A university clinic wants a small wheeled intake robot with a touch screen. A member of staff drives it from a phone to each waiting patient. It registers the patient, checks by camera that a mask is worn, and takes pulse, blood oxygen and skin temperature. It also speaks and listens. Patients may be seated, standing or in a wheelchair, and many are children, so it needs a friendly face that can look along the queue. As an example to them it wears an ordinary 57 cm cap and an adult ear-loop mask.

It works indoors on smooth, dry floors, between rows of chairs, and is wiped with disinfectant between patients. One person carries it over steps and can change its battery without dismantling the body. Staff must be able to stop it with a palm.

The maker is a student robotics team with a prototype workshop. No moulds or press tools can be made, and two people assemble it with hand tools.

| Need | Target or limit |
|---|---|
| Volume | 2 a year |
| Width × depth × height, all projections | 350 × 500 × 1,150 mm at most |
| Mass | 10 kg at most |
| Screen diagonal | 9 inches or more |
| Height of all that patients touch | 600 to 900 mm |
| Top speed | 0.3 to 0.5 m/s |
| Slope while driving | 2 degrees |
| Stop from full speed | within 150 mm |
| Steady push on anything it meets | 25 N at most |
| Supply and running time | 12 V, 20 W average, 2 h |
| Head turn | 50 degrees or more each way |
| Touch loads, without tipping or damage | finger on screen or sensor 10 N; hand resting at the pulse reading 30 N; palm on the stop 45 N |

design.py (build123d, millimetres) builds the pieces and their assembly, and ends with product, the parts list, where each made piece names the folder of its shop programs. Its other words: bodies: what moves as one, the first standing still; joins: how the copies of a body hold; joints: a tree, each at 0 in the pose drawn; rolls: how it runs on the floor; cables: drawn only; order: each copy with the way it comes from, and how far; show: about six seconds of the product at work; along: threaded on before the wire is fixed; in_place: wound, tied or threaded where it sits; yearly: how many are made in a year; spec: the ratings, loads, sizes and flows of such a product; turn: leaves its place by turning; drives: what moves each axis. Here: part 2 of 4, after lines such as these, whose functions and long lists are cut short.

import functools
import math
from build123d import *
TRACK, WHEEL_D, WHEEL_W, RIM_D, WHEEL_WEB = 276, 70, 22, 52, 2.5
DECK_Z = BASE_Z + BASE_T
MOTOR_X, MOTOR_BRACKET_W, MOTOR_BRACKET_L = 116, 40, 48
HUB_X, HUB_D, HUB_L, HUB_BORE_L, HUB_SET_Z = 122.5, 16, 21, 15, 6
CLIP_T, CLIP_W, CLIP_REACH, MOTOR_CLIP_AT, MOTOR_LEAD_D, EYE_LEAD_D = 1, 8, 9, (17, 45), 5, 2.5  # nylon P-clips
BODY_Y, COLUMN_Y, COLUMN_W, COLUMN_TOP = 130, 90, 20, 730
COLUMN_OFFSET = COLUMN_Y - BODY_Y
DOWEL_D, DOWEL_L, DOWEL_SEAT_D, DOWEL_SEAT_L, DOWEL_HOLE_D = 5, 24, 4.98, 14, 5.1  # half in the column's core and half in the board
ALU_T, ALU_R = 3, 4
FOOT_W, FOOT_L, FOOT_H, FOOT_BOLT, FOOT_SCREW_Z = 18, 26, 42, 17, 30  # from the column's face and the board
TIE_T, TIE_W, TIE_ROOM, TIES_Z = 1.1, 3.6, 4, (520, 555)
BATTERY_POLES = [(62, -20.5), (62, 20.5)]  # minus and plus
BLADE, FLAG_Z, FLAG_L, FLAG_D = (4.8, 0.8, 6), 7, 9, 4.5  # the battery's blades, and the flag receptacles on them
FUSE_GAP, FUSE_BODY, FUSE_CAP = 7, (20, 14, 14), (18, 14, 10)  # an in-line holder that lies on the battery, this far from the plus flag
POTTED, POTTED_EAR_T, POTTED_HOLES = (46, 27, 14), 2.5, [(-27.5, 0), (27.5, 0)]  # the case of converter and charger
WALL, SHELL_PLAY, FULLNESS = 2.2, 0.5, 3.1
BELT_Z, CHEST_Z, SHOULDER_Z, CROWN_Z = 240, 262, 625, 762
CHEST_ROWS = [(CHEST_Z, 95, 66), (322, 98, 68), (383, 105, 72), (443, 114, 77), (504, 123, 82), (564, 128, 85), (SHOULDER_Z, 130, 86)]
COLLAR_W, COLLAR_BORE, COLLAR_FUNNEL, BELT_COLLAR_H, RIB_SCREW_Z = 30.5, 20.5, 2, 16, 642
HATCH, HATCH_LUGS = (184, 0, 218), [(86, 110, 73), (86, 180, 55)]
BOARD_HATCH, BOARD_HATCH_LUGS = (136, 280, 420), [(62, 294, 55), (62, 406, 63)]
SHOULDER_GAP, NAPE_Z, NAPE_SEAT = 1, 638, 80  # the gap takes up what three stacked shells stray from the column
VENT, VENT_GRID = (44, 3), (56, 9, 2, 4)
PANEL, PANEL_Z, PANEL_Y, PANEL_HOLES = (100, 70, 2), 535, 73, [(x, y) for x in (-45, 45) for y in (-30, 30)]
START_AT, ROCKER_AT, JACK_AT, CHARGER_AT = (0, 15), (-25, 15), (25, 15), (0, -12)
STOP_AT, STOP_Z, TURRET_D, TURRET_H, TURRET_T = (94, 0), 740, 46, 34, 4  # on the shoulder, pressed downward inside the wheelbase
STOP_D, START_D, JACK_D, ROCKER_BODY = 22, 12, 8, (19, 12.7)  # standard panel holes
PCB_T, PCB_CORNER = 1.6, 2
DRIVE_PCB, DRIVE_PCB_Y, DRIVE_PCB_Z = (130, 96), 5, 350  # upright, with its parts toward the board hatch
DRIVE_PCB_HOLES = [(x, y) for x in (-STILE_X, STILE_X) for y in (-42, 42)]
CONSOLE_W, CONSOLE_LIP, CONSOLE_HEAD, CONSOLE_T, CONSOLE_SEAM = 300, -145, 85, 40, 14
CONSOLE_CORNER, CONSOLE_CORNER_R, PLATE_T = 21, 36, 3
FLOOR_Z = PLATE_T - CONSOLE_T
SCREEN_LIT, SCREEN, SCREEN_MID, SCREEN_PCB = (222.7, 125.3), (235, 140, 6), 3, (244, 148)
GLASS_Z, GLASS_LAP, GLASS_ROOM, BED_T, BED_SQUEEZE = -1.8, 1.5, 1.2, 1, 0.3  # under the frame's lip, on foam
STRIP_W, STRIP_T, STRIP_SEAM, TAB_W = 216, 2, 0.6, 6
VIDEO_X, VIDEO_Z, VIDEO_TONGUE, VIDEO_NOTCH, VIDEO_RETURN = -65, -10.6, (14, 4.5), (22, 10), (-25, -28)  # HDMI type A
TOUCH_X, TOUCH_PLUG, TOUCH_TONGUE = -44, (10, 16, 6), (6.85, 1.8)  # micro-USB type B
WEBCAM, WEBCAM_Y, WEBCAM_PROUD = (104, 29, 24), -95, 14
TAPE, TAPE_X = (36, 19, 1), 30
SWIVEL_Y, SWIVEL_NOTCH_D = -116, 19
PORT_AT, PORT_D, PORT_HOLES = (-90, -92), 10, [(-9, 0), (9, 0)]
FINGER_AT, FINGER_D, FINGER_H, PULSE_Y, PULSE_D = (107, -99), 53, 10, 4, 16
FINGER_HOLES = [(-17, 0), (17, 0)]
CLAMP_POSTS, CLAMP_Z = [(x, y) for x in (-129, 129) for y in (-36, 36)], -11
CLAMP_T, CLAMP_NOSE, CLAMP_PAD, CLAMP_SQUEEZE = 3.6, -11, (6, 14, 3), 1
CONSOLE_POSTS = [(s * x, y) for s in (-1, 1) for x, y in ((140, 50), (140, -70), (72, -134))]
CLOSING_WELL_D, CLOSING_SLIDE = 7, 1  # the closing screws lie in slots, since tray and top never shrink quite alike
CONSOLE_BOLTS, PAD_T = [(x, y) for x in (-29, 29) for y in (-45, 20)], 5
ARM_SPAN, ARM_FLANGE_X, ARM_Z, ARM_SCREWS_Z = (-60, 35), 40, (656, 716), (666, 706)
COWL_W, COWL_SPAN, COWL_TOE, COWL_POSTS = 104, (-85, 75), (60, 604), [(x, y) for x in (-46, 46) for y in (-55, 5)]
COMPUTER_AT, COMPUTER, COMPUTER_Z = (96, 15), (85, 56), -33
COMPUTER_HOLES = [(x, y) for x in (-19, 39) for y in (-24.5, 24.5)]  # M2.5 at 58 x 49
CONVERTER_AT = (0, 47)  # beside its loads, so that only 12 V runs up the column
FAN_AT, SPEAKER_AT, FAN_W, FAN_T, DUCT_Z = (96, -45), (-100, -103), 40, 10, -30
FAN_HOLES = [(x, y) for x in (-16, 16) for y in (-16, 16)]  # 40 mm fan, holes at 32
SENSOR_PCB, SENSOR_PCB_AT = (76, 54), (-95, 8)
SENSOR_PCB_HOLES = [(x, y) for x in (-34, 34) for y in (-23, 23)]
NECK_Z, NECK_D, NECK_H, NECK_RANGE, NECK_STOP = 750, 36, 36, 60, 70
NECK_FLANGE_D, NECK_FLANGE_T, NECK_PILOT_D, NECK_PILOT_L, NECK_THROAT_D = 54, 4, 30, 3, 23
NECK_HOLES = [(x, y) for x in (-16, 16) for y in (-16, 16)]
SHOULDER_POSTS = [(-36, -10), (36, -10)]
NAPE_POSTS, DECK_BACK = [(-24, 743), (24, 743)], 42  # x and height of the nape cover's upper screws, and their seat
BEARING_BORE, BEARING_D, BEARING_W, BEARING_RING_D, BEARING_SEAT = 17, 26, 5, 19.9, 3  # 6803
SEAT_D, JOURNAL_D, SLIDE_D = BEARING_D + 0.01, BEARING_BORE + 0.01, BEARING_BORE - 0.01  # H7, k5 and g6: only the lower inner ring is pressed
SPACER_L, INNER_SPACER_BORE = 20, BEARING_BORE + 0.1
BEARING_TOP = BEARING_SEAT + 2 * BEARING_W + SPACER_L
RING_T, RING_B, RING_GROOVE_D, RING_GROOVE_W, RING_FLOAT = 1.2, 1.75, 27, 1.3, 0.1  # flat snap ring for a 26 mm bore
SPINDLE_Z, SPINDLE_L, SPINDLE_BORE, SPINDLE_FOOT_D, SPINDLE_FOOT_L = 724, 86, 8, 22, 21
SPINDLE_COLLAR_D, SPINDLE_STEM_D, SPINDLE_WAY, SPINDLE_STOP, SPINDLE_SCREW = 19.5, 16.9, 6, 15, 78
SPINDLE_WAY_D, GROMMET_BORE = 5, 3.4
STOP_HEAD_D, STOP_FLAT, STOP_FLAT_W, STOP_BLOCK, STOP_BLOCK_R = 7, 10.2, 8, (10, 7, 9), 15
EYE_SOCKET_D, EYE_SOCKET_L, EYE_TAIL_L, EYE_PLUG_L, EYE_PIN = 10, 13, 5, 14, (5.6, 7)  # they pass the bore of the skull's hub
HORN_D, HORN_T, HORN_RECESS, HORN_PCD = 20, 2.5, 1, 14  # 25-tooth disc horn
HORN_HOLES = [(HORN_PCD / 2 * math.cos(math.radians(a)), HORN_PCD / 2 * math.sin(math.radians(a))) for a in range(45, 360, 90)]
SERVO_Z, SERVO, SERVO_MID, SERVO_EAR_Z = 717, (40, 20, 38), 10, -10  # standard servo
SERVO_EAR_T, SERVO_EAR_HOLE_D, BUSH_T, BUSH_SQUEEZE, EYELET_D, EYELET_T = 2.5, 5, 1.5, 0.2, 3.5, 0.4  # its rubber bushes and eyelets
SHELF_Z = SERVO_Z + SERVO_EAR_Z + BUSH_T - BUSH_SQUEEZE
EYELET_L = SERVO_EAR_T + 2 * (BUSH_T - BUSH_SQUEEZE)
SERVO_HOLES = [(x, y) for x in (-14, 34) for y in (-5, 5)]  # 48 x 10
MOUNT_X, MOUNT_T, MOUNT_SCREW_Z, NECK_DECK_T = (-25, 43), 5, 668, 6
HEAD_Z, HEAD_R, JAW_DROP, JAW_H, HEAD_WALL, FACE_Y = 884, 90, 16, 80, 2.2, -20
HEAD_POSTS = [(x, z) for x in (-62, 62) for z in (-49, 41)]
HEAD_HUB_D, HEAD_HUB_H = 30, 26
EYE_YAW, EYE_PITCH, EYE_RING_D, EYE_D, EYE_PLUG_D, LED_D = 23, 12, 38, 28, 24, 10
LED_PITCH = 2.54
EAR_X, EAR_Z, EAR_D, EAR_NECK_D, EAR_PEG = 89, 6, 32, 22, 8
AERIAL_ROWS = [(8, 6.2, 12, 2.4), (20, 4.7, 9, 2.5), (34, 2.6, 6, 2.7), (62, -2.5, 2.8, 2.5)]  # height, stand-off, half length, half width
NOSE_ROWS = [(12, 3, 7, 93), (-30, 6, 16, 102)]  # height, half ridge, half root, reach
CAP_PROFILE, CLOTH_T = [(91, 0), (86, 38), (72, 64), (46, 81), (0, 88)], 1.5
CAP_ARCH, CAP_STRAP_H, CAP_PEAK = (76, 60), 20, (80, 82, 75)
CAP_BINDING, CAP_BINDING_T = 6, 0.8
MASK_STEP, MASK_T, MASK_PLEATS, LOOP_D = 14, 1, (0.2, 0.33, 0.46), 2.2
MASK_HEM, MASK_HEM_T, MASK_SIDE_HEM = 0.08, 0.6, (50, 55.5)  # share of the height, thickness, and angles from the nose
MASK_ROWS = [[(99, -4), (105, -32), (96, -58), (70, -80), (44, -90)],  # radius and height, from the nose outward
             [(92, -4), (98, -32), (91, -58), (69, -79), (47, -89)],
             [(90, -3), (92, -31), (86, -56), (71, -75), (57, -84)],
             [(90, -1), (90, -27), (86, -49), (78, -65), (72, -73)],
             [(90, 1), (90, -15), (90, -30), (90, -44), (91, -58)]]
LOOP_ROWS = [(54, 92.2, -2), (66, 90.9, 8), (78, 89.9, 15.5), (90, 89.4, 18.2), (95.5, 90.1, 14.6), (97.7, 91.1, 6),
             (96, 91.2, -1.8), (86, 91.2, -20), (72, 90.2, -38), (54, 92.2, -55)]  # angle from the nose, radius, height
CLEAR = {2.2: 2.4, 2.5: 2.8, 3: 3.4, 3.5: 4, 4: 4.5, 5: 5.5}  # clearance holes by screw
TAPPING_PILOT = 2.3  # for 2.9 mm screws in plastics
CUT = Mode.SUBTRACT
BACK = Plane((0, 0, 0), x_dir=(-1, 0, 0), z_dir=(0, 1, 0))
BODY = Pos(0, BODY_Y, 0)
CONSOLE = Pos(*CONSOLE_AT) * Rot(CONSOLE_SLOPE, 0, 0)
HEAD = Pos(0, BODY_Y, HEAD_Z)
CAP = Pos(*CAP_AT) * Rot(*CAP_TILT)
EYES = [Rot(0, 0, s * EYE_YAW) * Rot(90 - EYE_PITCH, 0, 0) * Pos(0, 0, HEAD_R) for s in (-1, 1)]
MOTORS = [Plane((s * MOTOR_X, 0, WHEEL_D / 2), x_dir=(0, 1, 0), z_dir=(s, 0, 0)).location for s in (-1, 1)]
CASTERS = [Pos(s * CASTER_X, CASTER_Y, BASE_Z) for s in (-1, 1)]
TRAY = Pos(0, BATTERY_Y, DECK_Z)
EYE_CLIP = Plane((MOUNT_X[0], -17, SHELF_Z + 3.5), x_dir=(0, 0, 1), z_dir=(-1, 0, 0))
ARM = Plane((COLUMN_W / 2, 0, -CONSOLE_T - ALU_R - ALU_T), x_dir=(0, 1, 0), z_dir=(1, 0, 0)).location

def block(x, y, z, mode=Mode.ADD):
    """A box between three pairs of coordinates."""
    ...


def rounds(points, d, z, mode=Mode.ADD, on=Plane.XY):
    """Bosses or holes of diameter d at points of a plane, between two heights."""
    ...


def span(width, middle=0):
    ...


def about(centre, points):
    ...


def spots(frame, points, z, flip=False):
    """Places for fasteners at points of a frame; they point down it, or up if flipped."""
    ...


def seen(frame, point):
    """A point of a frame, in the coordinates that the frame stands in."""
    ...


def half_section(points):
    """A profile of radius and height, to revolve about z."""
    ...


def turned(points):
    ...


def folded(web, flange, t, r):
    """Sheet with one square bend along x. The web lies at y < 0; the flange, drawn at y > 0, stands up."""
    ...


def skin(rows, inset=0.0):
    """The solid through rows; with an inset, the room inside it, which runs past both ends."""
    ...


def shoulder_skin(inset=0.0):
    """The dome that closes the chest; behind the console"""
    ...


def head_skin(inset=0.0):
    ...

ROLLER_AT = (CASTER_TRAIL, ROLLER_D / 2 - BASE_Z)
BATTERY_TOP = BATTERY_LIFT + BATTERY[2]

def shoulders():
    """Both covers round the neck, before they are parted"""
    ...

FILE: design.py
def make_shoulder_cover():
    with BuildPart() as cover:
        add(shoulders())
        block(span(300), (-SHELL_PLAY / 2, 150), (SHOULDER_Z, CROWN_Z + 1), CUT)
        block(span(COLUMN_W + 2 * ALU_T + 3), (-100, -40), (SHOULDER_Z - 1, ARM_Z[1] + 4), CUT)  # the console's arms pass here
    return cover.part


def make_nape_cover():  # screwed from behind; it slides off under the head, and bares servo, stops and the arms' screws
    with BuildPart() as cover:
        add(shoulders())
        block(span(300), (-150, SHELL_PLAY / 2), (SHOULDER_Z, CROWN_Z + 30), CUT)
        for width, start in ((CLEAR[3], NAPE_SEAT), (6.5, NAPE_SEAT + 4)):  # a slot for the lower screw
            with BuildSketch(BACK.offset(start)):
                with Locations((0, NAPE_Z)):
                    SlotCenterToCenter(2 * SHOULDER_GAP, width, rotation=90)
            extrude(amount=10, mode=CUT)
        with BuildSketch(BACK):  # warm air leaves here
            with Locations((0, 668)), GridLocations(*VENT_GRID):
                SlotOverall(*VENT)
        extrude(amount=120, mode=CUT)
    return cover.part


# ---- Switch panel
def switch_panel_outline():
    with BuildSketch() as panel:
        RectangleRounded(*PANEL[:2], 4.5)
        with Locations(*PANEL_HOLES, *about(CHARGER_AT, POTTED_HOLES)):
            Circle(CLEAR[3] / 2, mode=CUT)
        for centre, d in ((START_AT, START_D), (JACK_AT, JACK_D)):
            with Locations(centre):
                Circle(d / 2 + 0.15, mode=CUT)
        with Locations(ROCKER_AT):
            Rectangle(ROCKER_BODY[0] + 0.3, ROCKER_BODY[1] + 0.3, mode=CUT)
    return panel.sketch


def make_switch_panel():
    with BuildPart() as panel:
        extrude(switch_panel_outline(), PANEL[2])
    return panel.part


def make_stop_button():
    r = STOP_D / 2
    with BuildPart() as button:
        revolve(half_section([(0, -12), (r, -12), (r, 0), (14.5, 0), (14.5, 6), (8, 7), (8, 13), (16, 14), (16, 19), (11, 23), (0, 24)]), Axis.Z)
        block(span(15), span(15), (-38, -12))
    return button.part


def make_start_button():
    r = START_D / 2
    return turned([(0, -20), (4.5, -20), (4.5, -10), (r, -10), (r, 0), (7.5, 0), (7, 2), (4.5, 2), (4.5, 3.5), (0, 4)])


def make_main_switch():
    with BuildPart() as switch:
        block(span(21), span(15), (0, 2))
        block(span(ROCKER_BODY[0]), span(ROCKER_BODY[1]), (-11, 0))
        for x in (-3.5, 3.5):
            block(span(0.8, x), span(4.8), (-17.1, -11))
        extrude(half_section([(-8.3, 2), (8.3, 2), (8.3, 5.1), (0, 3.1), (-8.3, 3.1)]), 5, both=True)
    return switch.part


def make_charge_socket():
    return turned([(0, -13), (3.25, -13), (3.25, -8), (4, -8), (4, 0), (5, 0), (5, 2), (2.8, 2), (2.8, -8), (1, -8), (1, 0), (0, 0)])


def bare_board(size, holes):
    with BuildPart() as board:
        with BuildSketch():
            RectangleRounded(*size, PCB_CORNER)
            with Locations(*holes):
                Circle(1.6, mode=CUT)
        extrude(amount=PCB_T)
    return board.part


def make_drive_board():
    return bare_board(DRIVE_PCB, DRIVE_PCB_HOLES)


def make_sensor_board():
    return bare_board(SENSOR_PCB, SENSOR_PCB_HOLES)


# ---- Console ----
def on_arm(y, z):
    """A place of the robot's side view, on the flat of the console's arm."""
    return seen((CONSOLE * ARM).inverse(), (COLUMN_W / 2, y, z))[:2]


def console_arm_faces():
    front, rear = ARM_SPAN
    back = COLUMN_Y + COLUMN_W / 2 - 0.5
    with BuildSketch() as web:
        Polygon((front, 0), (front, -10), on_arm(-20, ARM_Z[0] + 8), on_arm(20, ARM_Z[0]), on_arm(back, ARM_Z[0]), on_arm(back, ARM_Z[1]),
                on_arm(50, ARM_Z[1]), (rear, -8), (rear, 0), align=None)
        fillet([v for v in web.vertices() if v.Y < -1], 4)
        with Locations(*[on_arm(COLUMN_Y, z) for z in ARM_SCREWS_Z]):
            Circle(CLEAR[5] / 2, mode=CUT)
        with Locations(on_arm(22, 688), on_arm(58, 686)):
            Circle(12, mode=CUT)
    root = COLUMN_W / 2 + ALU_T + ALU_R
    with BuildSketch() as flange:
        with Locations((front, 0)):
            Rectangle(rear - front, ARM_FLANGE_X - root, align=Align.MIN)
        fillet(flange.vertices().group_by(Axis.Y)[-1], 4)
        with Locations(*[(y, x - root) for x, y in CONSOLE_BOLTS if x > 0]):
            Circle(2.7, mode=CUT)  # M4 clinch nuts
    return web.sketch, flange.sketch


def make_right_console_arm():
    return folded(*console_arm_faces(), ALU_T, ALU_R)


def make_left_console_arm():
    with BuildPart() as arm:
        add(make_right_console_arm())
        mirror(about=Plane.YZ, mode=Mode.REPLACE)
    return arm.part


def console_outline(z, inset=0.0):
    x, low, high, cut = CONSOLE_W / 2 - inset, CONSOLE_LIP + inset, CONSOLE_HEAD - inset, CONSOLE_CORNER - 0.6 * inset
    with BuildSketch(Plane.XY.offset(z)) as outline:
        with BuildLine():
            Line((cut - x, low), (x - cut, low))
            Line((cut - x, high), (x - cut, high))
            for s in (-1, 1):
                RadiusArc((s * (x - cut), low), (s * x, low + cut), -s * (CONSOLE_CORNER_R - inset))
                Line((s * x, low + cut), (s * x, high - cut))
                RadiusArc((s * x, high - cut), (s * (x - cut), high), -s * (CONSOLE_CORNER_R - inset))
        make_face()
    return outline.sketch


SCREEN_HEAD = SCREEN_MID + SCREEN[1] / 2
SCREEN_PCB_HEAD = SCREEN_MID + SCREEN_PCB[1] / 2
WEBCAM_FLOOR = WEBCAM_PROUD - WEBCAM[2] - TAPE[2]
PULSE_AT = (FINGER_AT[0], FINGER_AT[1] + PULSE_Y)


def plug_notches():
    block(span(VIDEO_NOTCH[0], VIDEO_X), (SCREEN_PCB_HEAD, CONSOLE_HEAD + 1), span(VIDEO_NOTCH[1], VIDEO_Z), CUT)
    block(span(TOUCH_PLUG[0] + 1, TOUCH_X), (SCREEN_PCB_HEAD, CONSOLE_HEAD + 1), span(TOUCH_PLUG[2] + 2, VIDEO_Z), CUT)


def make_console_top():
    with BuildPart() as top:
        extrude(console_outline(0), CONSOLE_SEAM, dir=(0, 0, -1))
        chamfer(top.edges().group_by(Axis.Z)[-1], 1)
        chamfer(top.edges().group_by(Axis.Z)[0], 0.5)
        extrude(console_outline(-PLATE_T, WALL), CONSOLE_SEAM, dir=(0, 0, -1), mode=CUT)
        # the screen's window, with a rim that its board lies on
        block(span(SCREEN_PCB[0]), span(SCREEN_PCB[1], SCREEN_MID), (-SCREEN[2], -PLATE_T))
        block(span(SCREEN_PCB[0]), (SCREEN_PCB_HEAD, CONSOLE_HEAD - 1), (-5, -PLATE_T))
        block(span(SCREEN[0] + 1), span(SCREEN[1] + 1, SCREEN_MID), (-SCREEN[2], 0), CUT)
        block(span(SCREEN[0] + 1), (SCREEN_HEAD, CONSOLE_HEAD), (-STRIP_T, 0), CUT)
        for s in (-1, 1):
            block(span(TAB_W, s * (SCREEN[0] / 2 - 4)), (SCREEN_HEAD + 3, CONSOLE_HEAD - 2), (-STRIP_T, -0.5))
        # the camera's cradle
        with BuildSketch(Plane.XY.offset(-PLATE_T)):
            with Locations((0, WEBCAM_Y)):
                RectangleRounded(WEBCAM[0] + 5, WEBCAM[1] + 5, 7)
            with Locations((0, SWIVEL_Y)):
                Circle(SWIVEL_NOTCH_D / 2 + 2)
        extrude(amount=WEBCAM_FLOOR)
        with BuildSketch():
            with Locations((0, WEBCAM_Y)):
                RectangleRounded(WEBCAM[0] + 0.8, WEBCAM[1] + 0.8, 5)
            with Locations((0, SWIVEL_Y)):
                Circle(SWIVEL_NOTCH_D / 2)
        extrude(amount=WEBCAM_FLOOR, mode=CUT)
        block(span(17), span(10, WEBCAM_Y), (WEBCAM_FLOOR - PLATE_T, WEBCAM_FLOOR), CUT)
        # the thermometer's port and the finger rest's holes
        rounds(about(PORT_AT, PORT_HOLES), 5.5, (-7, -PLATE_T))
        rounds(about(PORT_AT, PORT_HOLES), 1.7, (-7, -1.5), CUT)
        rounds([PORT_AT], PORT_D, (-PLATE_T, 0), CUT)
        rounds(about(FINGER_AT, FINGER_HOLES), CLEAR[3], (-PLATE_T, 0), CUT)
        rounds([PULSE_AT], 12, (-PLATE_T, 0), CUT)
        rounds(CLAMP_POSTS, 8, (CLAMP_Z, -PLATE_T))
        rounds(CLAMP_POSTS, TAPPING_PILOT, (CLAMP_Z, -PLATE_T), CUT)
        rounds(CONSOLE_POSTS, 9, (-CONSOLE_SEAM, -PLATE_T))
        rounds(CONSOLE_POSTS, 4, (-CONSOLE_SEAM, 7.5 - CONSOLE_SEAM), CUT)
        plug_notches()
    return top.part


def make_screen_strip():
    with BuildPart() as strip:
        Box(STRIP_W, CONSOLE_HEAD - SCREEN_HEAD - 1.5, STRIP_T, align=(Align.CENTER, Align.MAX, Align.MIN))
        chamfer(strip.edges().group_by(Axis.Z)[-1].sort_by(Axis.Y)[-1], 1)
        block(span(STRIP_SEAM), (-CONSOLE_HEAD, 0), (STRIP_T - 0.4, STRIP_T), CUT)
    return strip.part


def make_console_tray():
    lip = WALL + SHELL_PLAY
    with BuildPart() as tray:
        extrude(console_outline(-CONSOLE_T), CONSOLE_T - CONSOLE_SEAM, dir=(0, 0, 1))
        chamfer(tray.edges().group_by(Axis.Z)[0], 1.5)
        chamfer(tray.edges().group_by(Axis.Z)[-1], 0.5)
        extrude(console_outline(-CONSOLE_SEAM, lip), 3, dir=(0, 0, 1))
        extrude(console_outline(FLOOR_Z, WALL), -CONSOLE_SEAM - 2 - FLOOR_Z, dir=(0, 0, 1), mode=CUT)
        extrude(console_outline(FLOOR_Z, lip + 1.4), CONSOLE_T, dir=(0, 0, 1), mode=CUT)
        # ribs, and pads over the arms
        block(span(CONSOLE_W - 2), span(2, CONSOLE_POSTS[1][1]), (FLOOR_Z, FLOOR_Z + 6))
        for x in (-38, 38):
            block(span(2, x), (CONSOLE_LIP + 1, CONSOLE_HEAD - 1), (FLOOR_Z, FLOOR_Z + 6))
        rounds(CONSOLE_BOLTS, 14, (FLOOR_Z, PAD_T - CONSOLE_T))
        rounds(CONSOLE_BOLTS, CLEAR[4], (-CONSOLE_T, 0), CUT)
        rounds(COWL_POSTS, CLEAR[3], (-CONSOLE_T, FLOOR_Z), CUT)
        # wells for the closing screws, with slots that point at the middle of their pattern
        rounds(CONSOLE_POSTS, 10, (FLOOR_Z, -CONSOLE_SEAM))
        rounds(CONSOLE_POSTS, CLOSING_WELL_D, (-CONSOLE_T, -CONSOLE_SEAM - 4), CUT)
        middle = sum(y for _, y in CONSOLE_POSTS) / len(CONSOLE_POSTS)
        with BuildSketch(Plane.XY.offset(-CONSOLE_SEAM)):
            for x, y in CONSOLE_POSTS:
                with Locations((x, y)):
                    SlotCenterToCenter(CLOSING_SLIDE, CLEAR[3], rotation=math.degrees(math.atan2(y - middle, x)))
        extrude(amount=CONSOLE_SEAM - CONSOLE_T, mode=CUT)
        # seats of computer, board, converter, fan and speaker
        rounds(about(COMPUTER_AT, COMPUTER_HOLES), 7, (FLOOR_Z, COMPUTER_Z))
        rounds(about(COMPUTER_AT, COMPUTER_HOLES), 3.5, (COMPUTER_Z - 5.5, COMPUTER_Z), CUT)
        seats = about(SENSOR_PCB_AT, SENSOR_PCB_HOLES) + about(CONVERTER_AT, POTTED_HOLES)
        rounds(seats, 7, (FLOOR_Z, DUCT_Z))
        rounds(seats, TAPPING_PILOT, (DUCT_Z - 8.5, DUCT_Z), CUT)
        for centre in (FAN_AT, SPEAKER_AT):
            rounds([centre], FAN_W, (FLOOR_Z, DUCT_Z))
            rounds(about(centre, FAN_HOLES), 7, (FLOOR_Z, DUCT_Z))
            rounds([centre], FAN_W - 4, (FLOOR_Z, DUCT_Z), CUT)
            rounds(about(centre, FAN_HOLES), TAPPING_PILOT, (DUCT_Z - 8.5, DUCT_Z), CUT)
        with BuildSketch(Plane.XY.offset(FLOOR_Z)):  # grilles and the cable way
            for x, y in (FAN_AT, SPEAKER_AT):
                for step, length in ((0, 34), (6, 31), (-6, 31), (12, 22), (-12, 22)):
                    with Locations((x, y + step)):
                        SlotOverall(length, 3.5)
            with Locations((COMPUTER_AT[0] + 8, COMPUTER_AT[1])), GridLocations(1, 7, 1, 5):
                SlotOverall(44, 3.5)
            with Locations((0, SENSOR_PCB_AT[1])):
                RectangleRounded(17, 38, 4)
        extrude(amount=-PLATE_T, mode=CUT)
        plug_notches()
        block(span(VIDEO_NOTCH[0], VIDEO_X), (SCREEN_PCB_HEAD, CONSOLE_HEAD - WALL), (FLOOR_Z, 0), CUT)  # the lip's ledge ends at the video plug
        for x in (VIDEO_RETURN[0], TOUCH_X):  # both leads of the screen come back in here
            block(span(6, x), (CONSOLE_HEAD - 6, CONSOLE_HEAD), (VIDEO_RETURN[1] - 3.5, 0), CUT)
    return tray.part


def make_console_cowl():
    toe = seen(CONSOLE.inverse(), (0, *COWL_TOE))[1:]
    inward = CONSOLE.inverse() * BODY
    with BuildPart() as cowl:
        with BuildSketch(Plane.YZ):
            Polygon((COWL_SPAN[0], -CONSOLE_T), toe, (COWL_SPAN[1], toe[1] / 2), (COWL_SPAN[1], -CONSOLE_T), align=None)
        extrude(amount=COWL_W / 2, both=True)
        chin = [e for e in cowl.edges() if e.length > 100 and abs(e.center().X) > 1 and e.center().Y < toe[0]]
        fillet(chin, 6)
        faces = cowl.faces()
        offset(amount=-WALL, openings=[faces.sort_by(Axis.Z)[-1], faces.sort_by(Axis.Y)[-1]], kind=Kind.INTERSECTION)
        rounds(COWL_POSTS, 9, (-CONSOLE_T - 10, -CONSOLE_T))
        rounds(COWL_POSTS, TAPPING_PILOT, (-CONSOLE_T - 8, -CONSOLE_T), CUT)
        add(inward * skin(CHEST_ROWS, -0.6), mode=CUT)
        add(inward * shoulder_skin(-0.7), mode=CUT)
    return cowl.part


def make_screen():
    back = -SCREEN[2] - PCB_T
    with BuildPart() as screen:
        block(span(SCREEN[0]), span(SCREEN[1], SCREEN_MID), (-SCREEN[2], -0.4))
        block(*map(span, SCREEN_LIT), (-1, 0), CUT)
        block(*(span(side + 2 * (GLASS_LAP + GLASS_ROOM)) for side in SCREEN_LIT), (GLASS_Z - BED_T + BED_SQUEEZE, GLASS_Z + 1), CUT)
        block(span(SCREEN_PCB[0]), span(SCREEN_PCB[1], SCREEN_MID), (back, -SCREEN[2]))
        block((-40, 40), (42, 68), (back - 2.5, back))  # driver
        block(span(9, TOUCH_X), (SCREEN_PCB_HEAD - 7, SCREEN_PCB_HEAD), (VIDEO_Z - 1.5, back))  # touch and power socket
        block(span(TOUCH_TONGUE[0], TOUCH_X), (SCREEN_PCB_HEAD - 5, SCREEN_PCB_HEAD), span(TOUCH_TONGUE[1] - 0.04, VIDEO_Z), CUT)  # sprung shell
        block(span(16, VIDEO_X), (SCREEN_PCB_HEAD - 11, SCREEN_PCB_HEAD), span(6, VIDEO_Z))
        block(span(VIDEO_TONGUE[0], VIDEO_X), (SCREEN_PCB_HEAD - 8, SCREEN_PCB_HEAD), span(VIDEO_TONGUE[1] - 0.04, VIDEO_Z), CUT)  # sprung shell
    return screen.part


def make_screen_glass():
    with BuildPart() as glass:
        Box(*(side + 2 * GLASS_LAP for side in SCREEN_LIT), 1)
    return glass.part


def make_screen_gasket():
    with BuildPart() as gasket:
        with BuildSketch():
            Rectangle(*(side + 2 * GLASS_LAP for side in SCREEN_LIT))
            Rectangle(*(side - 2 * GLASS_LAP for side in SCREEN_LIT), mode=CUT)
        extrude(amount=-BED_T)
    return gasket.part


SCREEN_BACK = -SCREEN[2] - PCB_T


def make_screen_clamp():
    with BuildPart() as clamp:
        with BuildSketch():
            with Locations((-5, 0)):
                RectangleRounded(21, 16, 2)
            Circle(CLEAR[3] / 2, mode=CUT)
        extrude(amount=-CLAMP_T)
        block(span(CLAMP_PAD[0], CLAMP_NOSE), span(CLAMP_PAD[1]), (0, SCREEN_BACK - CLAMP_PAD[2] + CLAMP_SQUEEZE - CLAMP_Z))
    return clamp.part


def make_video_plug():
    with BuildPart() as plug:
        with BuildSketch() as body:
            Polygon((-10.5, 0), (10.5, 0), (10.5, 20), (7.5, 23), (7.5, 32), (-5, 32), (-10.5, 20), align=None)
            fillet([v for v in body.vertices() if v.Y > 25], 3)
        extrude(amount=4.5, both=True)
        block(span(VIDEO_TONGUE[0]), (-8, 0), span(VIDEO_TONGUE[1]))
    return plug.part


def make_touch_plug():
    width, length, thick = TOUCH_PLUG
    with BuildPart() as plug:
        block(span(width), (0, length), span(thick))
        fillet(plug.edges().filter_by(Axis.Z).group_by(Axis.Y)[-1], 4)
        block(span(TOUCH_TONGUE[0]), (-5, 0), span(TOUCH_TONGUE[1]))
    return plug.part


def make_webcam():
    with BuildPart() as camera:
        with BuildSketch():
            RectangleRounded(*WEBCAM[:2], 5)
        extrude(amount=WEBCAM[2])
        fillet(camera.edges().group_by(Axis.Z)[-1], 1.5)
        rounds([(0, 0)], 25, (WEBCAM[2] - 0.8, WEBCAM[2]), CUT)
        rounds([(0, 0)], 12, (WEBCAM[2] - 3, WEBCAM[2]), CUT)
        rounds([(-14.5, -6), (14.5, -6)], 2, (WEBCAM[2] - 1, WEBCAM[2]), CUT)  # lamps
        rounds([(x, 0) for x in (-42, -38, -34, 34, 38, 42)], 1.2, (WEBCAM[2] - 1, WEBCAM[2]), CUT)  # microphones
        rounds([(0, 9)], 12, (SWIVEL_Y - WEBCAM_Y, -WEBCAM[1] / 2), on=BACK)  # the stub of its swivel
        with Locations((0, SWIVEL_Y - WEBCAM_Y - 1, 9)):
            Sphere(6.5)
    return camera.part


def make_webcam_lens():
    return turned([(0, 0), (6, 0), (6, 1.5), (3, 2.3), (0, 2.5)])


def make_thermometer():
    with BuildPart() as module:
        block(span(25), (-6, 9), (-PCB_T, 0))
        rounds([(0, 0)], 8.2, (0, 5))  # TO-39 can
        block(span(10), (5, 9), (-PCB_T - 5, -PCB_T))  # plug
        rounds(PORT_HOLES, CLEAR[2.2], (-PCB_T, 0), CUT)
    return module.part


PULSE_SEAT = FINGER_H - 4


def make_finger_rest():
    with BuildPart() as rest:
        rounds([(0, 0)], FINGER_D, (0, FINGER_H))
        fillet(rest.edges().sort_by(Axis.Z)[-1], 1.2)
        with BuildSketch(Plane.XY.offset(FINGER_H)):  # the hollow for a finger tip
            with Locations((0, PULSE_Y - 3.5)):
                SlotCenterToCenter(7, PULSE_D + 1, rotation=90)
        extrude(amount=-2.5, mode=CUT)
        rounds([(0, PULSE_Y)], PULSE_D + SHELL_PLAY, (PULSE_SEAT, FINGER_H), CUT)
        rounds([(0, PULSE_Y)], 11, (0, PULSE_SEAT), CUT)
        rounds(FINGER_HOLES, TAPPING_PILOT, (0, 7.5), CUT)
    return rest.part


def make_pulse_sensor():
    with BuildPart() as sensor:
        rounds([(0, 0)], PULSE_D, (0, 2.5))
        rounds([(0, 0)], 5, (2.5, 3.3))
    return sensor.part


def make_computer():
    end = -COMPUTER[0] / 2
    with BuildPart() as computer:
        with BuildSketch():
            RectangleRounded(*COMPUTER, 3)
            with Locations(*COMPUTER_HOLES):
                Circle(CLEAR[2.5] / 2, mode=CUT)
        extrude(amount=PCB_T)
        for y in (-19, -1, 18):  # USB and network sockets
            block((end - 2, end + 15.5), span(14.5, y), (PCB_T, 17))
        block(span(51, 10), span(5, -24.5), (PCB_T, 10))  # pin header
        block(span(15, 10), (17, 29), (PCB_T, 7.6))  # video socket
        block(span(9, 28), (21, 29), (PCB_T, 4.8))  # USB-C power socket
        block(span(20, 10), span(20, -2), (PCB_T, 4))
        for k in range(5):  # heat sink
            block(span(20, 10), span(1.2, -11.4 + 4.7 * k), (4, 11))
    return computer.part


def square_frame(thickness):
    with BuildPart() as frame:
        with BuildSketch():
            RectangleRounded(FAN_W, FAN_W, 3)
            with Locations(*FAN_HOLES):
                Circle(CLEAR[3] / 2, mode=CUT)
        extrude(amount=thickness)
    return frame.part


def make_fan():
    with BuildPart() as fan:
        add(square_frame(FAN_T))
        rounds([(0, 0)], FAN_W - 2.5, (0, FAN_T), CUT)
        rounds([(0, 0)], 18, (0.5, FAN_T))
        with Locations((0, 0, FAN_T - 0.6)), PolarLocations(14, 4):
            Box(11, 2, 1.2)
        with Locations((0, 0, 4.5)), PolarLocations(13, 7):
            Box(9.5, 8, 0.8, rotation=(40, 0, 0))
    return fan.part


def make_speaker():
    with BuildPart() as speaker:
        add(square_frame(2))
        revolve(half_section([(0, 2), (17, 2), (11, 7), (11, 13), (0, 13)]), Axis.Z)
        revolve(half_section([(0, 0), (16, 0), (5, 5), (0, 4)]), Axis.Z, mode=CUT)
    return speaker.part


# ---- Neck ----
def stop_turret():
    """The stop button's seat, on two webs from the mount's side"""
    low = STOP_Z - TURRET_H
    with BuildPart() as rim:  # it rises with the shoulder, and closes the covers' notch
        rounds([STOP_AT], TURRET_D, (STOP_Z, CROWN_Z))
        rounds([STOP_AT], TURRET_D - 2 * WALL, (STOP_Z, CROWN_Z), CUT)
        add(shoulder_skin(), mode=Mode.INTERSECT)
    with BuildPart() as turret:
        rounds([STOP_AT], TURRET_D, (low, STOP_Z))
        block((MOUNT_X[1], STOP_AT[0]), span(32), (SHELF_Z, STOP_Z))
        block((MOUNT_X[1], STOP_AT[0] - TURRET_D / 2), span(26), (SHELF_Z, STOP_Z - TURRET_T), CUT)
        rounds([STOP_AT], TURRET_D - 2 * WALL, (low, STOP_Z - TURRET_T), CUT)
        rounds([STOP_AT], STOP_D + SHELL_PLAY, (low, STOP_Z), CUT)
        add(rim.part)
    return turret.part


def make_neck_mount():
    face, deck, shelf = COLUMN_OFFSET + COLUMN_W / 2, NECK_Z - NECK_DECK_T, SHELF_Z
    left, right = MOUNT_X
    with BuildPart() as mount:
        with BuildSketch(Plane.XZ.offset(-face)):
            Polygon((-10, MOUNT_SCREW_Z - 10), (10, MOUNT_SCREW_Z - 10), (right, shelf), (right, deck), (left, deck), (left, shelf), align=None)
        extrude(amount=-MOUNT_T)
        block(span(COLUMN_W), (face - COLUMN_W, face), (COLUMN_TOP, COLUMN_TOP + MOUNT_T))
        with BuildSketch(Plane.XY.offset(deck)) as plan:
            with Locations((0, face)):
                Rectangle(2 * right, DECK_BACK - face, align=(Align.CENTER, Align.MIN))
            fillet(plan.vertices().group_by(Axis.Y)[-1], 24)
        extrude(amount=NECK_DECK_T)
        block(MOUNT_X, (face, 16), (shelf, shelf + 7))
        block((left, left + 3), (face, 2), (shelf, deck))
        block((right - 3, right), (face, 16), (shelf, deck))
        add(stop_turret())
        for x, z in NAPE_POSTS:
            block(span(10, x), (DECK_BACK - 10, DECK_BACK), (z - 5, NECK_Z))
        for s in (-1, 1):  # the head of the screw in the spindle meets these stops
            with Locations(Rot(0, 0, -s * NECK_STOP) * Pos(s * (STOP_HEAD_D + STOP_BLOCK[0]) / 2, STOP_BLOCK_R, deck)):
                Box(*STOP_BLOCK, align=(Align.CENTER, Align.CENTER, Align.MAX))
        block(span(SERVO[0] + 1.4, SERVO_MID), span(SERVO[1] + 1.4), (shelf, shelf + 7), CUT)
        rounds(SERVO_HOLES, TAPPING_PILOT, (shelf, shelf + 7), CUT)
        rounds([(0, 0)], TAPPING_PILOT, (-8.5, 0), CUT, EYE_CLIP)
        rounds([(0, 0)], NECK_PILOT_D + SHELL_PLAY, (NECK_Z - NECK_PILOT_L - SHELL_PLAY, NECK_Z), CUT)
        rounds([(0, 0)], SPINDLE_FOOT_D + 1.5, (deck, NECK_Z), CUT)
        rounds(NECK_HOLES + SHOULDER_POSTS, 4, (deck, NECK_Z), CUT)
        rounds(NAPE_POSTS, 4, (DECK_BACK - 7.5, DECK_BACK), CUT, BACK)
        rounds([(0, COLUMN_OFFSET)], CLEAR[5], (COLUMN_TOP, deck), CUT)
        rounds([(0, MOUNT_SCREW_Z)], CLEAR[5], (face, face + MOUNT_T), CUT, BACK)
    return mount.part


RING_Z = BEARING_TOP + RING_FLOAT


def make_neck():
    r, flange, pilot, seat, throat = NECK_D / 2, NECK_FLANGE_D / 2, NECK_PILOT_D / 2, SEAT_D / 2, NECK_THROAT_D / 2
    with BuildPart() as neck:
        revolve(half_section([(throat, -NECK_PILOT_L), (pilot - 0.5, -NECK_PILOT_L), (pilot, 0.5 - NECK_PILOT_L), (pilot, 0), (flange, 0),
                              (flange, NECK_FLANGE_T - 0.5), (flange - 0.5, NECK_FLANGE_T), (r, NECK_FLANGE_T), (r, NECK_H - 0.5), (r - 0.5, NECK_H),
                              (seat + 0.5, NECK_H), (seat, NECK_H - 0.5), (seat, BEARING_SEAT), (throat, BEARING_SEAT)]), Axis.Z)
        rounds([(0, 0)], RING_GROOVE_D, (RING_Z, RING_Z + RING_GROOVE_W), CUT)
        rounds(NECK_HOLES, CLEAR[3], (0, NECK_FLANGE_T), CUT)
    return neck.part


def make_snap_ring():  # keeps the bearings in the neck if the robot is lifted by its head
    outer = RING_GROOVE_D / 2
    with BuildPart() as ring:
        revolve(half_section([(outer - RING_B, 0), (outer, 0), (outer, RING_T), (outer - RING_B, RING_T)]), Axis.Z, 335)
    return ring.part


SPACER_D = BEARING_D - 0.1


def make_bearing_spacer():  # between the outer rings
    return make_washer(NECK_THROAT_D, SPACER_D, SPACER_L)


def make_inner_spacer():  # between the inner rings
    return make_washer(INNER_SPACER_BORE, SPINDLE_COLLAR_D, SPACER_L)


JOURNAL = tuple(NECK_Z - SPINDLE_Z + z for z in (BEARING_SEAT, BEARING_SEAT + BEARING_W, BEARING_TOP))  # collar, end of the press seat, end of the sliding seat
HORN_TAP_L, SPINDLE_TOP = 7, SPINDLE_Z + SPINDLE_L

def make_neck_spindle():
    bore, foot, collar_r, stem = SPINDLE_BORE / 2, SPINDLE_FOOT_D / 2, SPINDLE_COLLAR_D / 2, SPINDLE_STEM_D / 2
    journal, slide = JOURNAL_D / 2, SLIDE_D / 2
    with BuildPart() as spindle:
        revolve(half_section([(bore, HORN_RECESS), (HORN_D / 2, HORN_RECESS), (HORN_D / 2, 0), (foot, 0), (foot, SPINDLE_FOOT_L - 0.5), (foot - 0.5, SPINDLE_FOOT_L),
                              (collar_r, SPINDLE_FOOT_L), (collar_r, JOURNAL[0]), (journal, JOURNAL[0]), (journal, JOURNAL[1]), (slide, JOURNAL[1] + 0.5),
                              (slide, JOURNAL[2]), (stem, JOURNAL[2] + 0.5), (stem, SPINDLE_L - 0.5), (stem - 0.5, SPINDLE_L), (bore, SPINDLE_L)]), Axis.Z)
        rounds(HORN_HOLES, 3, (HORN_RECESS, HORN_RECESS + HORN_TAP_L), CUT)  # M3
        rounds(HORN_HOLES, 2.5, (HORN_RECESS, HORN_RECESS + HORN_TAP_L + 2), CUT)
        rounds([(0, SPINDLE_WAY)], SPINDLE_WAY_D, (0, foot), CUT, BACK)  # the eyes' lead leaves here
        block(span(SPINDLE_FOOT_D), (STOP_FLAT, foot), span(STOP_FLAT_W, SPINDLE_STOP), CUT)  # the stop screw's seat
        rounds([(0, SPINDLE_STOP), (0, SPINDLE_SCREW)], 4, (0, foot), CUT, BACK)  # M4
    return spindle.part


def make_grommet():
    bore, shank, length = GROMMET_BORE / 2, SPINDLE_WAY_D / 2 + 0.02, (SPINDLE_FOOT_D - SPINDLE_BORE) / 2
    return turned([(bore, -length), (shank, -length), (shank, 0), (shank + 1, 0), (shank + 1, 1), (bore + 0.4, 1), (bore, 0.4)])


def make_bearing_inner():
    return turned([(BEARING_BORE / 2, 0), (BEARING_RING_D / 2, 0), (BEARING_RING_D / 2, BEARING_W), (BEARING_BORE / 2, BEARING_W)])


def make_bearing_outer():
    inner, outer = BEARING_RING_D / 2 + 0.05, BEARING_D / 2
    seal = outer - 1.5
    return turned([(inner, 0.3), (seal, 0.3), (seal, 0), (outer, 0), (outer, BEARING_W), (seal, BEARING_W), (seal, BEARING_W - 0.3), (inner, BEARING_W - 0.3)])


def make_servo():
    with BuildPart() as servo:
        block(span(SERVO[0], SERVO_MID), span(SERVO[1]), (-SERVO[2], 0))
        fillet(servo.edges().filter_by(Axis.Z), 1.5)
        block(span(55, SERVO_MID), span(SERVO[1] - 2), (SERVO_EAR_Z - SERVO_EAR_T, SERVO_EAR_Z))
        rounds(SERVO_HOLES, SERVO_EAR_HOLE_D, (SERVO_EAR_Z - SERVO_EAR_T, SERVO_EAR_Z), CUT)
        rounds([(0, 0)], 13, (0, 1))
        rounds([(0, 0)], 6.05, (-6, 1), CUT)
    return servo.part


def make_servo_bush():  # the servo floats on four of them, so that only the two bearings guide the spindle
    bore, waist, flange = EYELET_D / 2, SERVO_EAR_HOLE_D / 2, 3.7
    return turned([(bore, -BUSH_T), (flange, -BUSH_T), (flange, 0), (waist, 0), (waist, SERVO_EAR_T), (flange, SERVO_EAR_T),
                   (flange, SERVO_EAR_T + BUSH_T), (bore, SERVO_EAR_T + BUSH_T)])


def make_servo_eyelet():  # the screw is tightened on it, and not on the rubber
    return turned([(1.5, -EYELET_L), (EYELET_D / 2, -EYELET_L), (EYELET_D / 2, 0), (3.2, 0), (3.2, EYELET_T), (1.5, EYELET_T)])


HORN_Z = SPINDLE_Z + HORN_RECESS - HORN_T


def make_servo_output():
    top = HORN_Z - SERVO_Z
    return turned([(0, -6), (3, -6), (3, top), (1.5, top), (1.5, top - 6), (0, top - 6)])


def make_servo_horn():
    with BuildPart() as horn:
        revolve(half_section([(3, -4), (4, -4), (4, 0), (HORN_D / 2 - 0.03, 0), (HORN_D / 2 - 0.03, HORN_T), (1.6, HORN_T), (1.6, 0), (3, 0)]), Axis.Z)
        rounds(HORN_HOLES, 3.2, (0, HORN_T), CUT)  # sold tapped M3 and drilled out
    return horn.part


# ---- Head ----
HEAD_FOOT = NECK_Z + NECK_H - HEAD_Z
HEAD_TOE = NECK_Z + BEARING_TOP - HEAD_Z  # the hub stands on the upper inner ring
HEAD_SCREW_Z = SPINDLE_Z + SPINDLE_SCREW - HEAD_Z
WHOLE = (-150, 150)


def make_face_shell():
    with BuildPart() as room:
        add(head_skin(HEAD_WALL))
        rounds(HEAD_POSTS, 9, (-HEAD_R, FACE_Y), CUT, BACK)
        with Locations(*[eye * Pos(0, 0, -4) for eye in EYES]):
            Cylinder(EYE_D / 2 + 2, 8, mode=CUT)
    with BuildPart() as face:
        add(head_skin())
        with BuildSketch(Plane.XY.rotated((-6, 0, 0))):  # the crease that runs up the brow
            Polygon((-14, 2.5 - HEAD_R), (0, -HEAD_R - 2), (14, 2.5 - HEAD_R), align=None)
        revolve(axis=Axis((0, 0, 0), (-1, 0, 0)), revolution_arc=30)
        for z, ridge, root, reach in NOSE_ROWS:
            with BuildSketch(Plane.XY.offset(z)):
                Polygon((-root, 6 - HEAD_R), (-ridge, -reach), (ridge, -reach), (root, 6 - HEAD_R), align=None)
        loft()
        ring = EYE_RING_D / 2
        with Locations(*EYES):
            add(turned([(0, -5), (ring + 1, -5), (ring, -0.3), (ring - 1, 0.7), (ring - 2, 0.7), (0, 0.7)]))
        add(room.part, mode=CUT)
        with Locations(*EYES):
            bore = (EYE_PLUG_D + SHELL_PLAY) / 2
            add(turned([(0, -9), (bore, -9), (bore, -1.5), (EYE_D / 2 + 1.5, -1.5), (ring - 2.2, 1), (0, 1)]), mode=CUT)
        block(WHOLE, (FACE_Y, 150), WHOLE, CUT)
        rounds(HEAD_POSTS, 4, (FACE_Y - 7.5, FACE_Y), CUT, BACK)
    return face.part


def make_skull():
    with BuildPart() as lip:  # locates the face
        add(head_skin(HEAD_WALL + SHELL_PLAY))
        block(WHOLE, (FACE_Y - 4, FACE_Y), WHOLE, Mode.INTERSECT)
        add(head_skin(HEAD_WALL + 2), mode=CUT)
    with BuildPart() as room:
        add(head_skin(HEAD_WALL))
        block(WHOLE, (FACE_Y - 1, FACE_Y + 3), WHOLE, CUT)
        rounds(HEAD_POSTS, 10, (FACE_Y, HEAD_R), CUT, BACK)
        for s in (-1, 1):
            rounds([(0, EAR_Z)], 16, (s * (EAR_X - 8), s * 100), CUT, Plane.YZ)
    with BuildPart() as hub:
        revolve(half_section([(0, HEAD_TOE), (BEARING_RING_D / 2, HEAD_TOE), (BEARING_RING_D / 2, HEAD_FOOT + 1.5), (NECK_D / 2, HEAD_FOOT + 1.5), (NECK_D / 2, HEAD_FOOT + 8),
                              (HEAD_HUB_D / 2, HEAD_FOOT + 11), (HEAD_HUB_D / 2, HEAD_FOOT + HEAD_HUB_H), (0, HEAD_FOOT + HEAD_HUB_H)]), Axis.Z)
        with BuildSketch(Plane.XZ):
            Polygon((-48, HEAD_FOOT + 15.5), (-30, HEAD_FOOT + 7.8), (0, HEAD_FOOT + 3), (30, HEAD_FOOT + 7.8), (48, HEAD_FOOT + 15.5),
                    (12, HEAD_FOOT + HEAD_HUB_H - 1), (-12, HEAD_FOOT + HEAD_HUB_H - 1), align=None)
        extrude(amount=1.5, both=True)
    with BuildPart() as opening:
        add(head_skin(HEAD_WALL + 2))
        block(WHOLE, (FACE_Y - 1, FACE_Y + 4), WHOLE, Mode.INTERSECT)
        rounds(HEAD_POSTS, 10, (FACE_Y - 2, HEAD_R), CUT, BACK)
    with BuildPart() as skull:
        add(head_skin())
        block(WHOLE, (-150, FACE_Y), WHOLE, CUT)
        add(room.part, mode=CUT)
        add(opening.part, mode=CUT)
        add(lip.part)
        add(hub.part)
        rounds([(0, 0)], SPINDLE_STEM_D + SHELL_PLAY, (HEAD_TOE, HEAD_FOOT + HEAD_HUB_H), CUT)
        rounds([(0, HEAD_SCREW_Z)], CLEAR[4], (0, HEAD_HUB_D / 2), CUT, BACK)
        rounds([(0, HEAD_SCREW_Z)], 8.5, (HEAD_HUB_D / 2 - 1, HEAD_R), CUT, BACK)
        rounds(HEAD_POSTS, CLEAR[3], (FACE_Y, FACE_Y + 4), CUT, BACK)
        rounds(HEAD_POSTS, 6.5, (FACE_Y + 4, HEAD_R), CUT, BACK)
        for s in (-1, 1):  # seats and square sockets of the ears
            rounds([(0, EAR_Z)], EAR_NECK_D + 0.6, (s * EAR_X, s * 100), CUT, Plane.YZ)
            block((s * (EAR_X - 9), s * EAR_X), span(EAR_PEG + SHELL_PLAY), span(EAR_PEG + SHELL_PLAY, EAR_Z), CUT)
    return skull.part


def make_eye():
    r, plug, lamp = EYE_D / 2, EYE_PLUG_D / 2, LED_D / 2 + 0.2
    return turned([(lamp, -9), (plug - 0.6, -9), (plug, -8.4), (plug, -1.5), (r, -1.5), (r, 3.7), (r - 0.8, 4.5), (r - 1.8, 4.5), (r - 2.2, 3), (lamp + 0.8, -1), (lamp, -1)])


def make_eye_lamp():
    with BuildPart() as lamp:
        rounds([(0, 0)], LED_D, (0, 11.5))
        fillet(lamp.edges().sort_by(Axis.Z)[-1], 4.5)
        rounds([(0, 0)], LED_D + 1.2, (-2, 0))
        for x in span(LED_PITCH):
            block(span(0.5, x), span(0.5), (-6, -2))
    return lamp.part


def make_eye_socket():  # its soft tail is pushed into the spindle's bore, and pulled out for the servo's screw
    with BuildPart() as socket:
        rounds([(0, 0)], SPINDLE_BORE + 0.04, (-EYE_TAIL_L, 0))
        chamfer(socket.edges().sort_by(Axis.Z)[0], 0.8)
        rounds([(0, 0)], EYE_SOCKET_D, (0, EYE_SOCKET_L))
        rounds([(0, 0)], EYE_PIN[0], (EYE_SOCKET_L - EYE_PIN[1], EYE_SOCKET_L), CUT)
        block(span(1.2), (0, EYE_PIN[0] / 2 + 1), (EYE_SOCKET_L - EYE_PIN[1], EYE_SOCKET_L), CUT)  # keyway
    return socket.part


def make_eye_plug():
    with BuildPart() as plug:
        rounds([(0, 0)], EYE_SOCKET_D - 1, (0, EYE_PLUG_L))
        chamfer(plug.edges().sort_by(Axis.Z)[-1], 2)
        rounds([(0, 0)], EYE_PIN[0], (-EYE_PIN[1], 0))
        block(span(1), (0, EYE_PIN[0] / 2 + 0.9), (-EYE_PIN[1], 0))  # key
    return plug.part


def make_ear():
    with BuildPart() as ear:
        rounds([(0, 0)], EAR_D, (3.6, 9))
        fillet(ear.edges().sort_by(Axis.Z)[-1], 2.5)
        rounds([(0, 0)], EAR_NECK_D, (0, 3.6))
        block(span(EAR_PEG), span(EAR_PEG), (-7, 0))
        for y, z, a, b in AERIAL_ROWS:
            with BuildSketch(BACK.offset(y)):
                with Locations((0, z)):
                    Ellipse(a, b)
        loft()
    return ear.part


def crown_profile(outer, inner):
    """The cap's crown between two offsets from its outside."""
    lines = [[(max(r + o * r / 90, 0), z + o * z / 88) for r, z in CAP_PROFILE] for o in (outer, inner)]
    with BuildSketch(Plane.XZ) as profile:
        with BuildLine():
            for points in lines:
                Spline(*points, tangents=[(0, 1), (-1, 0)])
            Line(lines[0][0], lines[1][0])
            Line(lines[0][-1], lines[1][-1])
        make_face()
    return profile.sketch


def cap_opening(more=0):
    """The opening over the strap, as seen from the front."""
    width, height = CAP_ARCH
    with BuildSketch(Plane.XZ) as opening:
        with Locations((0, height - 30)):
            Ellipse(width / 2 + more, 30 + more)
            Rectangle(width + 2 * more, height, align=(Align.CENTER, Align.MAX))
    return opening.sketch


def make_cap():
    r = CAP_PROFILE[0][0]
    with BuildPart() as band:  # the sweat band, as it lies on the head
        rounds([(0, 0)], 2 * r - 1.5, (0, 7))
        add(CAP.inverse() * head_skin(), mode=CUT)
        with Locations(CAP.inverse() * Pos(EAR_X, 0, 30)):  # the right aerial is tucked under it
            Box(20, 26, 60, mode=CUT)
    with BuildPart() as peak:
        revolve(half_section([(r - 0.8, 0), (r + 75, -14), (r + 75, -11.5), (r - 0.8, 2.5)]), Axis.Z)
        with BuildSketch():
            with Locations((0, CAP_PEAK[2])):
                Ellipse(*CAP_PEAK[:2])
        extrude(amount=20, both=True, mode=Mode.INTERSECT)
    with BuildPart() as seam:
        extrude(crown_profile(0.5, -0.7), 0.9, both=True)
        block((-1, 8), WHOLE, WHOLE, CUT)
        block(WHOLE, WHOLE, (-1, 8), CUT)
    with BuildPart() as binding:  # the tape round the opening; the strap's ends lie in it
        revolve(crown_profile(CAP_BINDING_T, -0.4), Axis.Z)
        extrude(cap_opening(CAP_BINDING), 120, mode=Mode.INTERSECT)
        block(span(CAP_ARCH[0] + 6), WHOLE, (-1, CAP_STRAP_H + 0.5), CUT)
        block(WHOLE, WHOLE, (-1, 0.5), CUT)
    with BuildPart() as cap:
        revolve(crown_profile(0, -CLOTH_T), Axis.Z)
        with PolarLocations(0, 6, start_angle=30):
            add(seam.part)
        add(band.part)
        add(peak.part)
        add(binding.part)
        extrude(cap_opening(), 120, mode=CUT)
    return cap.part


def make_cap_strap():
    r = CAP_PROFILE[0][0]
    arc = 2 * math.degrees(math.asin((CAP_ARCH[0] / 2 + 2) / r))
    with BuildPart() as strap:
        profile = half_section([(r, 0), (r + CLOTH_T, 0), (r + CLOTH_T - 1, CAP_STRAP_H), (r - 1, CAP_STRAP_H)])
        revolve(Rot(0, 0, -90 - arc / 2) * profile, Axis.Z, arc)
    return strap.part


def make_cap_button():
    return turned([(0, 0), (7, 0), (7, 1.2), (5.5, 2.8), (3, 3.7), (0, 4)])


def round_head(angle, r, z):
    return Vector(r * math.sin(math.radians(angle)), -r * math.cos(math.radians(angle)), z)


def mask_section(angle, side_hem=False):
    """A cut through the mask at an angle from the nose: a smooth inside, the hem over the nose, and three pleats that close toward the side hems."""
    k = min(int(abs(angle) / MASK_STEP), len(MASK_ROWS) - 2)
    f = abs(angle) / MASK_STEP - k
    line = Edge.make_spline([round_head(angle, a[0] + f * (b[0] - a[0]), a[1] + f * (b[1] - a[1])) for a, b in zip(MASK_ROWS[k], MASK_ROWS[k + 1])])
    across = round_head(angle + 90, 1, 0)
    pleat = 0.3 + 2.2 * math.cos(math.radians(1.6 * angle))

    def strip(start, end, lift):
        steps = [(start + (end - start) * i / 6, lift(i / 6)) for i in range(7)]
        return Edge.make_spline([line @ t + (line % t).cross(across) * out for t, out in steps], parameters=list(range(7)))

    if side_hem:
        strips = [strip(0.02, 0.98, lambda s: MASK_T + 2 * MASK_HEM_T), strip(0.98, 0.02, lambda s: MASK_T / 2)]
    else:
        marks = (MASK_HEM, *MASK_PLEATS, 1)
        strips = [strip(0, MASK_HEM, lambda s: MASK_T + MASK_HEM_T), *(strip(a, b, lambda s: MASK_T + pleat * s * s * (b < 1)) for a, b in zip(marks, marks[1:])),
                  strip(1, 0, lambda s: 0)]
    return Wire([e for a, b in zip(strips, strips[1:] + strips[:1]) for e in (a, Edge.make_line(a @ 1, b @ 0))])


def make_mask():
    half, (inner, outer) = 2 * (len(MASK_ROWS) - 1), MASK_SIDE_HEM
    with BuildPart() as mask:
        add(Solid.make_loft([mask_section(k * MASK_STEP / 2) for k in range(-half, half + 1)]))
        for s in (-1, 1):
            add(Solid.make_loft([mask_section(s * angle, True) for angle in (inner, (inner + outer) / 2, outer)]))
    return mask.part


def make_right_ear_loop():
    with BuildPart() as loop:
        with BuildLine() as path:
            Spline(*[round_head(*row) for row in LOOP_ROWS])
        with BuildSketch(Plane(path.line @ 0, z_dir=path.line % 0)):
            Circle(LOOP_D / 2)
        sweep(path=path.line)
    return loop.part


def make_left_ear_loop():
    with BuildPart() as loop:
        add(make_right_ear_loop())
        mirror(about=Plane.YZ, mode=Mode.REPLACE)
    return loop.part


# ---- Standard parts ----
BUTTON_HEADS = {2.5: (4.7, 1.4, 1.5), 3: (5.7, 1.65, 2), 4: (7.6, 2.2, 2.5), 5: (9.5, 2.75, 3)}  # ISO 7380: across, high, key
PAN_HEADS = {2.2: (4.2, 1.83), 2.9: (5.5, 2.41), 3.5: (6.6, 2.9)}


def hex_socket(af, top, depth):
    with BuildSketch(Plane.XY.offset(top - depth)) as socket:
        RegularPolygon(af / 2, 6, major_radius=False)
    return socket.sketch


@functools.cache
def make_button_screw(d, length):
    across, high, key = BUTTON_HEADS[d]
    r, tip = across / 2, 0.12 * d
    with BuildPart() as screw:
        revolve(half_section([(0, -length), (d / 2 - tip, -length), (d / 2, tip - length), (d / 2, 0), (r, 0), (r, 0.15 * high), (0.9 * r, 0.4 * high),
                              (0.7 * r, 0.75 * high), (0.43 * r, high), (0, high)]), Axis.Z)
        extrude(hex_socket(key, high, 0.65 * high), high, mode=CUT)
    return screw.part


@functools.cache
def make_tapping_screw(d, length):
    across, high = PAN_HEADS[d]
    r = across / 2
    with BuildPart() as screw:
        revolve(half_section([(0, -length), (0.1 * d, -length), (d / 2, 0.8 * d - length), (d / 2, 0), (r, 0), (r, 0.58 * high), (0.67 * r, high), (0, high)]), Axis.Z)
        for x, y in ((r, 0.2 * d), (0.2 * d, r)):
            block(span(x), span(y), (0.4 * high, high), CUT)
    return screw.part


def make_set_screw():
    with BuildPart() as screw:
        revolve(half_section([(0, -5), (1.52, -5), (2, -4.52), (2, 0), (0, 0)]), Axis.Z)
        extrude(hex_socket(2, 0, 2), 2, mode=CUT)
    return screw.part


@functools.cache
def make_insert(d, length):
    return turned([(d / 2, -length), (d / 2 + 0.5, -length), (d / 2 + 0.5, 0), (d / 2, 0)])


@functools.cache
def make_washer(bore, across, thick):
    return turned([(bore / 2, 0), (across / 2, 0), (across / 2, thick), (bore / 2, thick)])


def make_nut(d, af, high, ring=0.0):
    with BuildPart() as nut:
        extrude(hex_socket(af, 0, 0), high)
        if ring:
            rounds([(0, 0)], af - 0.8, (high, high + ring))
        rounds([(0, 0)], d, (0, high + ring), CUT)
    return nut.part


def make_clinch_nut():
    return turned([(2, -0.9), (2.7, -0.9), (2.7, 0), (3.95, 0), (3.95, 2), (2, 2)])


def make_stop_screw():
    r = STOP_HEAD_D / 2
    with BuildPart() as screw:
        revolve(half_section([(0, -6), (1.52, -6), (2, -5.52), (2, 0), (r, 0), (r, 3.6), (r - 0.35, 4), (0, 4)]), Axis.Z)
        extrude(hex_socket(3, 4, 2.2), 4, mode=CUT)
    return screw.part


def make_dowel():
    r = DOWEL_D / 2
    return turned([(0, 0), (r - 0.5, 0), (r, 0.5), (r, DOWEL_L - 0.5), (r - 0.5, DOWEL_L), (0, DOWEL_L)])


@functools.cache
def make_pad(size):
    with BuildPart() as pad:
        Box(*size, align=(Align.CENTER, Align.CENTER, Align.MAX))
    return pad.part


@functools.cache
def make_clip(d, screw):
    loop = (CLIP_REACH, d / 2 + CLIP_T)
    with BuildPart() as clip:
        with BuildSketch(Plane.XZ):
            with Locations((-CLIP_REACH / 2, 0)):
                Rectangle(1.5 * CLIP_REACH, 2 * CLIP_T, align=Align.MIN)
            with Locations(loop):
                Circle(d / 2 + CLIP_T)
                Circle(d / 2, mode=CUT)
        extrude(amount=CLIP_W / 2, both=True)
        rounds([(0, 0)], CLEAR[screw], (0, 2 * CLIP_T), CUT)
    return clip.part


def make_cable_tie():  # round the column and the two leads on its front
    with BuildPart() as tie:
        with BuildSketch():
            with Locations((0, -TIE_ROOM / 2)):
                RectangleRounded(COLUMN_W + 2 * TIE_T, COLUMN_W + TIE_ROOM + 2 * TIE_T, 1.5 + TIE_T)
                RectangleRounded(COLUMN_W, COLUMN_W + TIE_ROOM, 1.5, mode=CUT)
        extrude(amount=TIE_W / 2, both=True)
        block(span(6), (COLUMN_W / 2, COLUMN_W / 2 + 4.5), span(6))
    return tie.part


# ---- Where the copies stand ----
def column_face(angle, z):
    """On a face of the column at height z, looking out of it: 0 is the front, 90 the right."""
    return Pos(0, COLUMN_Y, z) * Rot(0, 0, angle) * Pos(0, -COLUMN_W / 2, 0) * Rot(90, 0, 0)


def raised(places, by):
    return [place * Pos(0, 0, by) for place in places]


BODY_BACK = BODY * BACK.location
HEAD_BACK = HEAD * BACK.location
NECK = BODY * Pos(0, 0, NECK_Z)
HUBS = raised(MOTORS, HUB_X - MOTOR_X)
WHEELS = raised(MOTORS, TRACK / 2 - MOTOR_X)
ROLLERS = [caster * Plane.YZ.location * Pos(*ROLLER_AT) for caster in CASTERS]
FOOT_FACES = [column_face(a, DECK_Z + FOOT_SCREW_Z) for a in (0, 90, 180, 270)]
COLLAR_FACES = [column_face(a, RIB_SCREW_Z) for a in (270, 90)]
ARM_FACES = [column_face(a, z) for a in (270, 90) for z in ARM_SCREWS_Z]
MOUNT_FACE = column_face(180, MOUNT_SCREW_Z)
HATCH_SEATS, BOARD_HATCH_SEATS = ([BODY_BACK * Pos(s * x, z, seat) for x, z, seat in seats for s in (-1, 1)] for seats in (HATCH_LUGS, BOARD_HATCH_LUGS))
NAPE_SEATS = [BODY_BACK * Pos(0, NAPE_Z, NAPE_SEAT), *spots(BODY_BACK, NAPE_POSTS, DECK_BACK)]
FLAGS = [TRAY * Pos(x, y, BATTERY_TOP) * Rot(0, 0, 180 * (y > 0)) for x, y in BATTERY_POLES]  # minus and plus
FUSE = FLAGS[1] * Pos(FLAG_L + FUSE_GAP + FUSE_BODY[0] / 2, 0, FUSE_BODY[2] / 2)
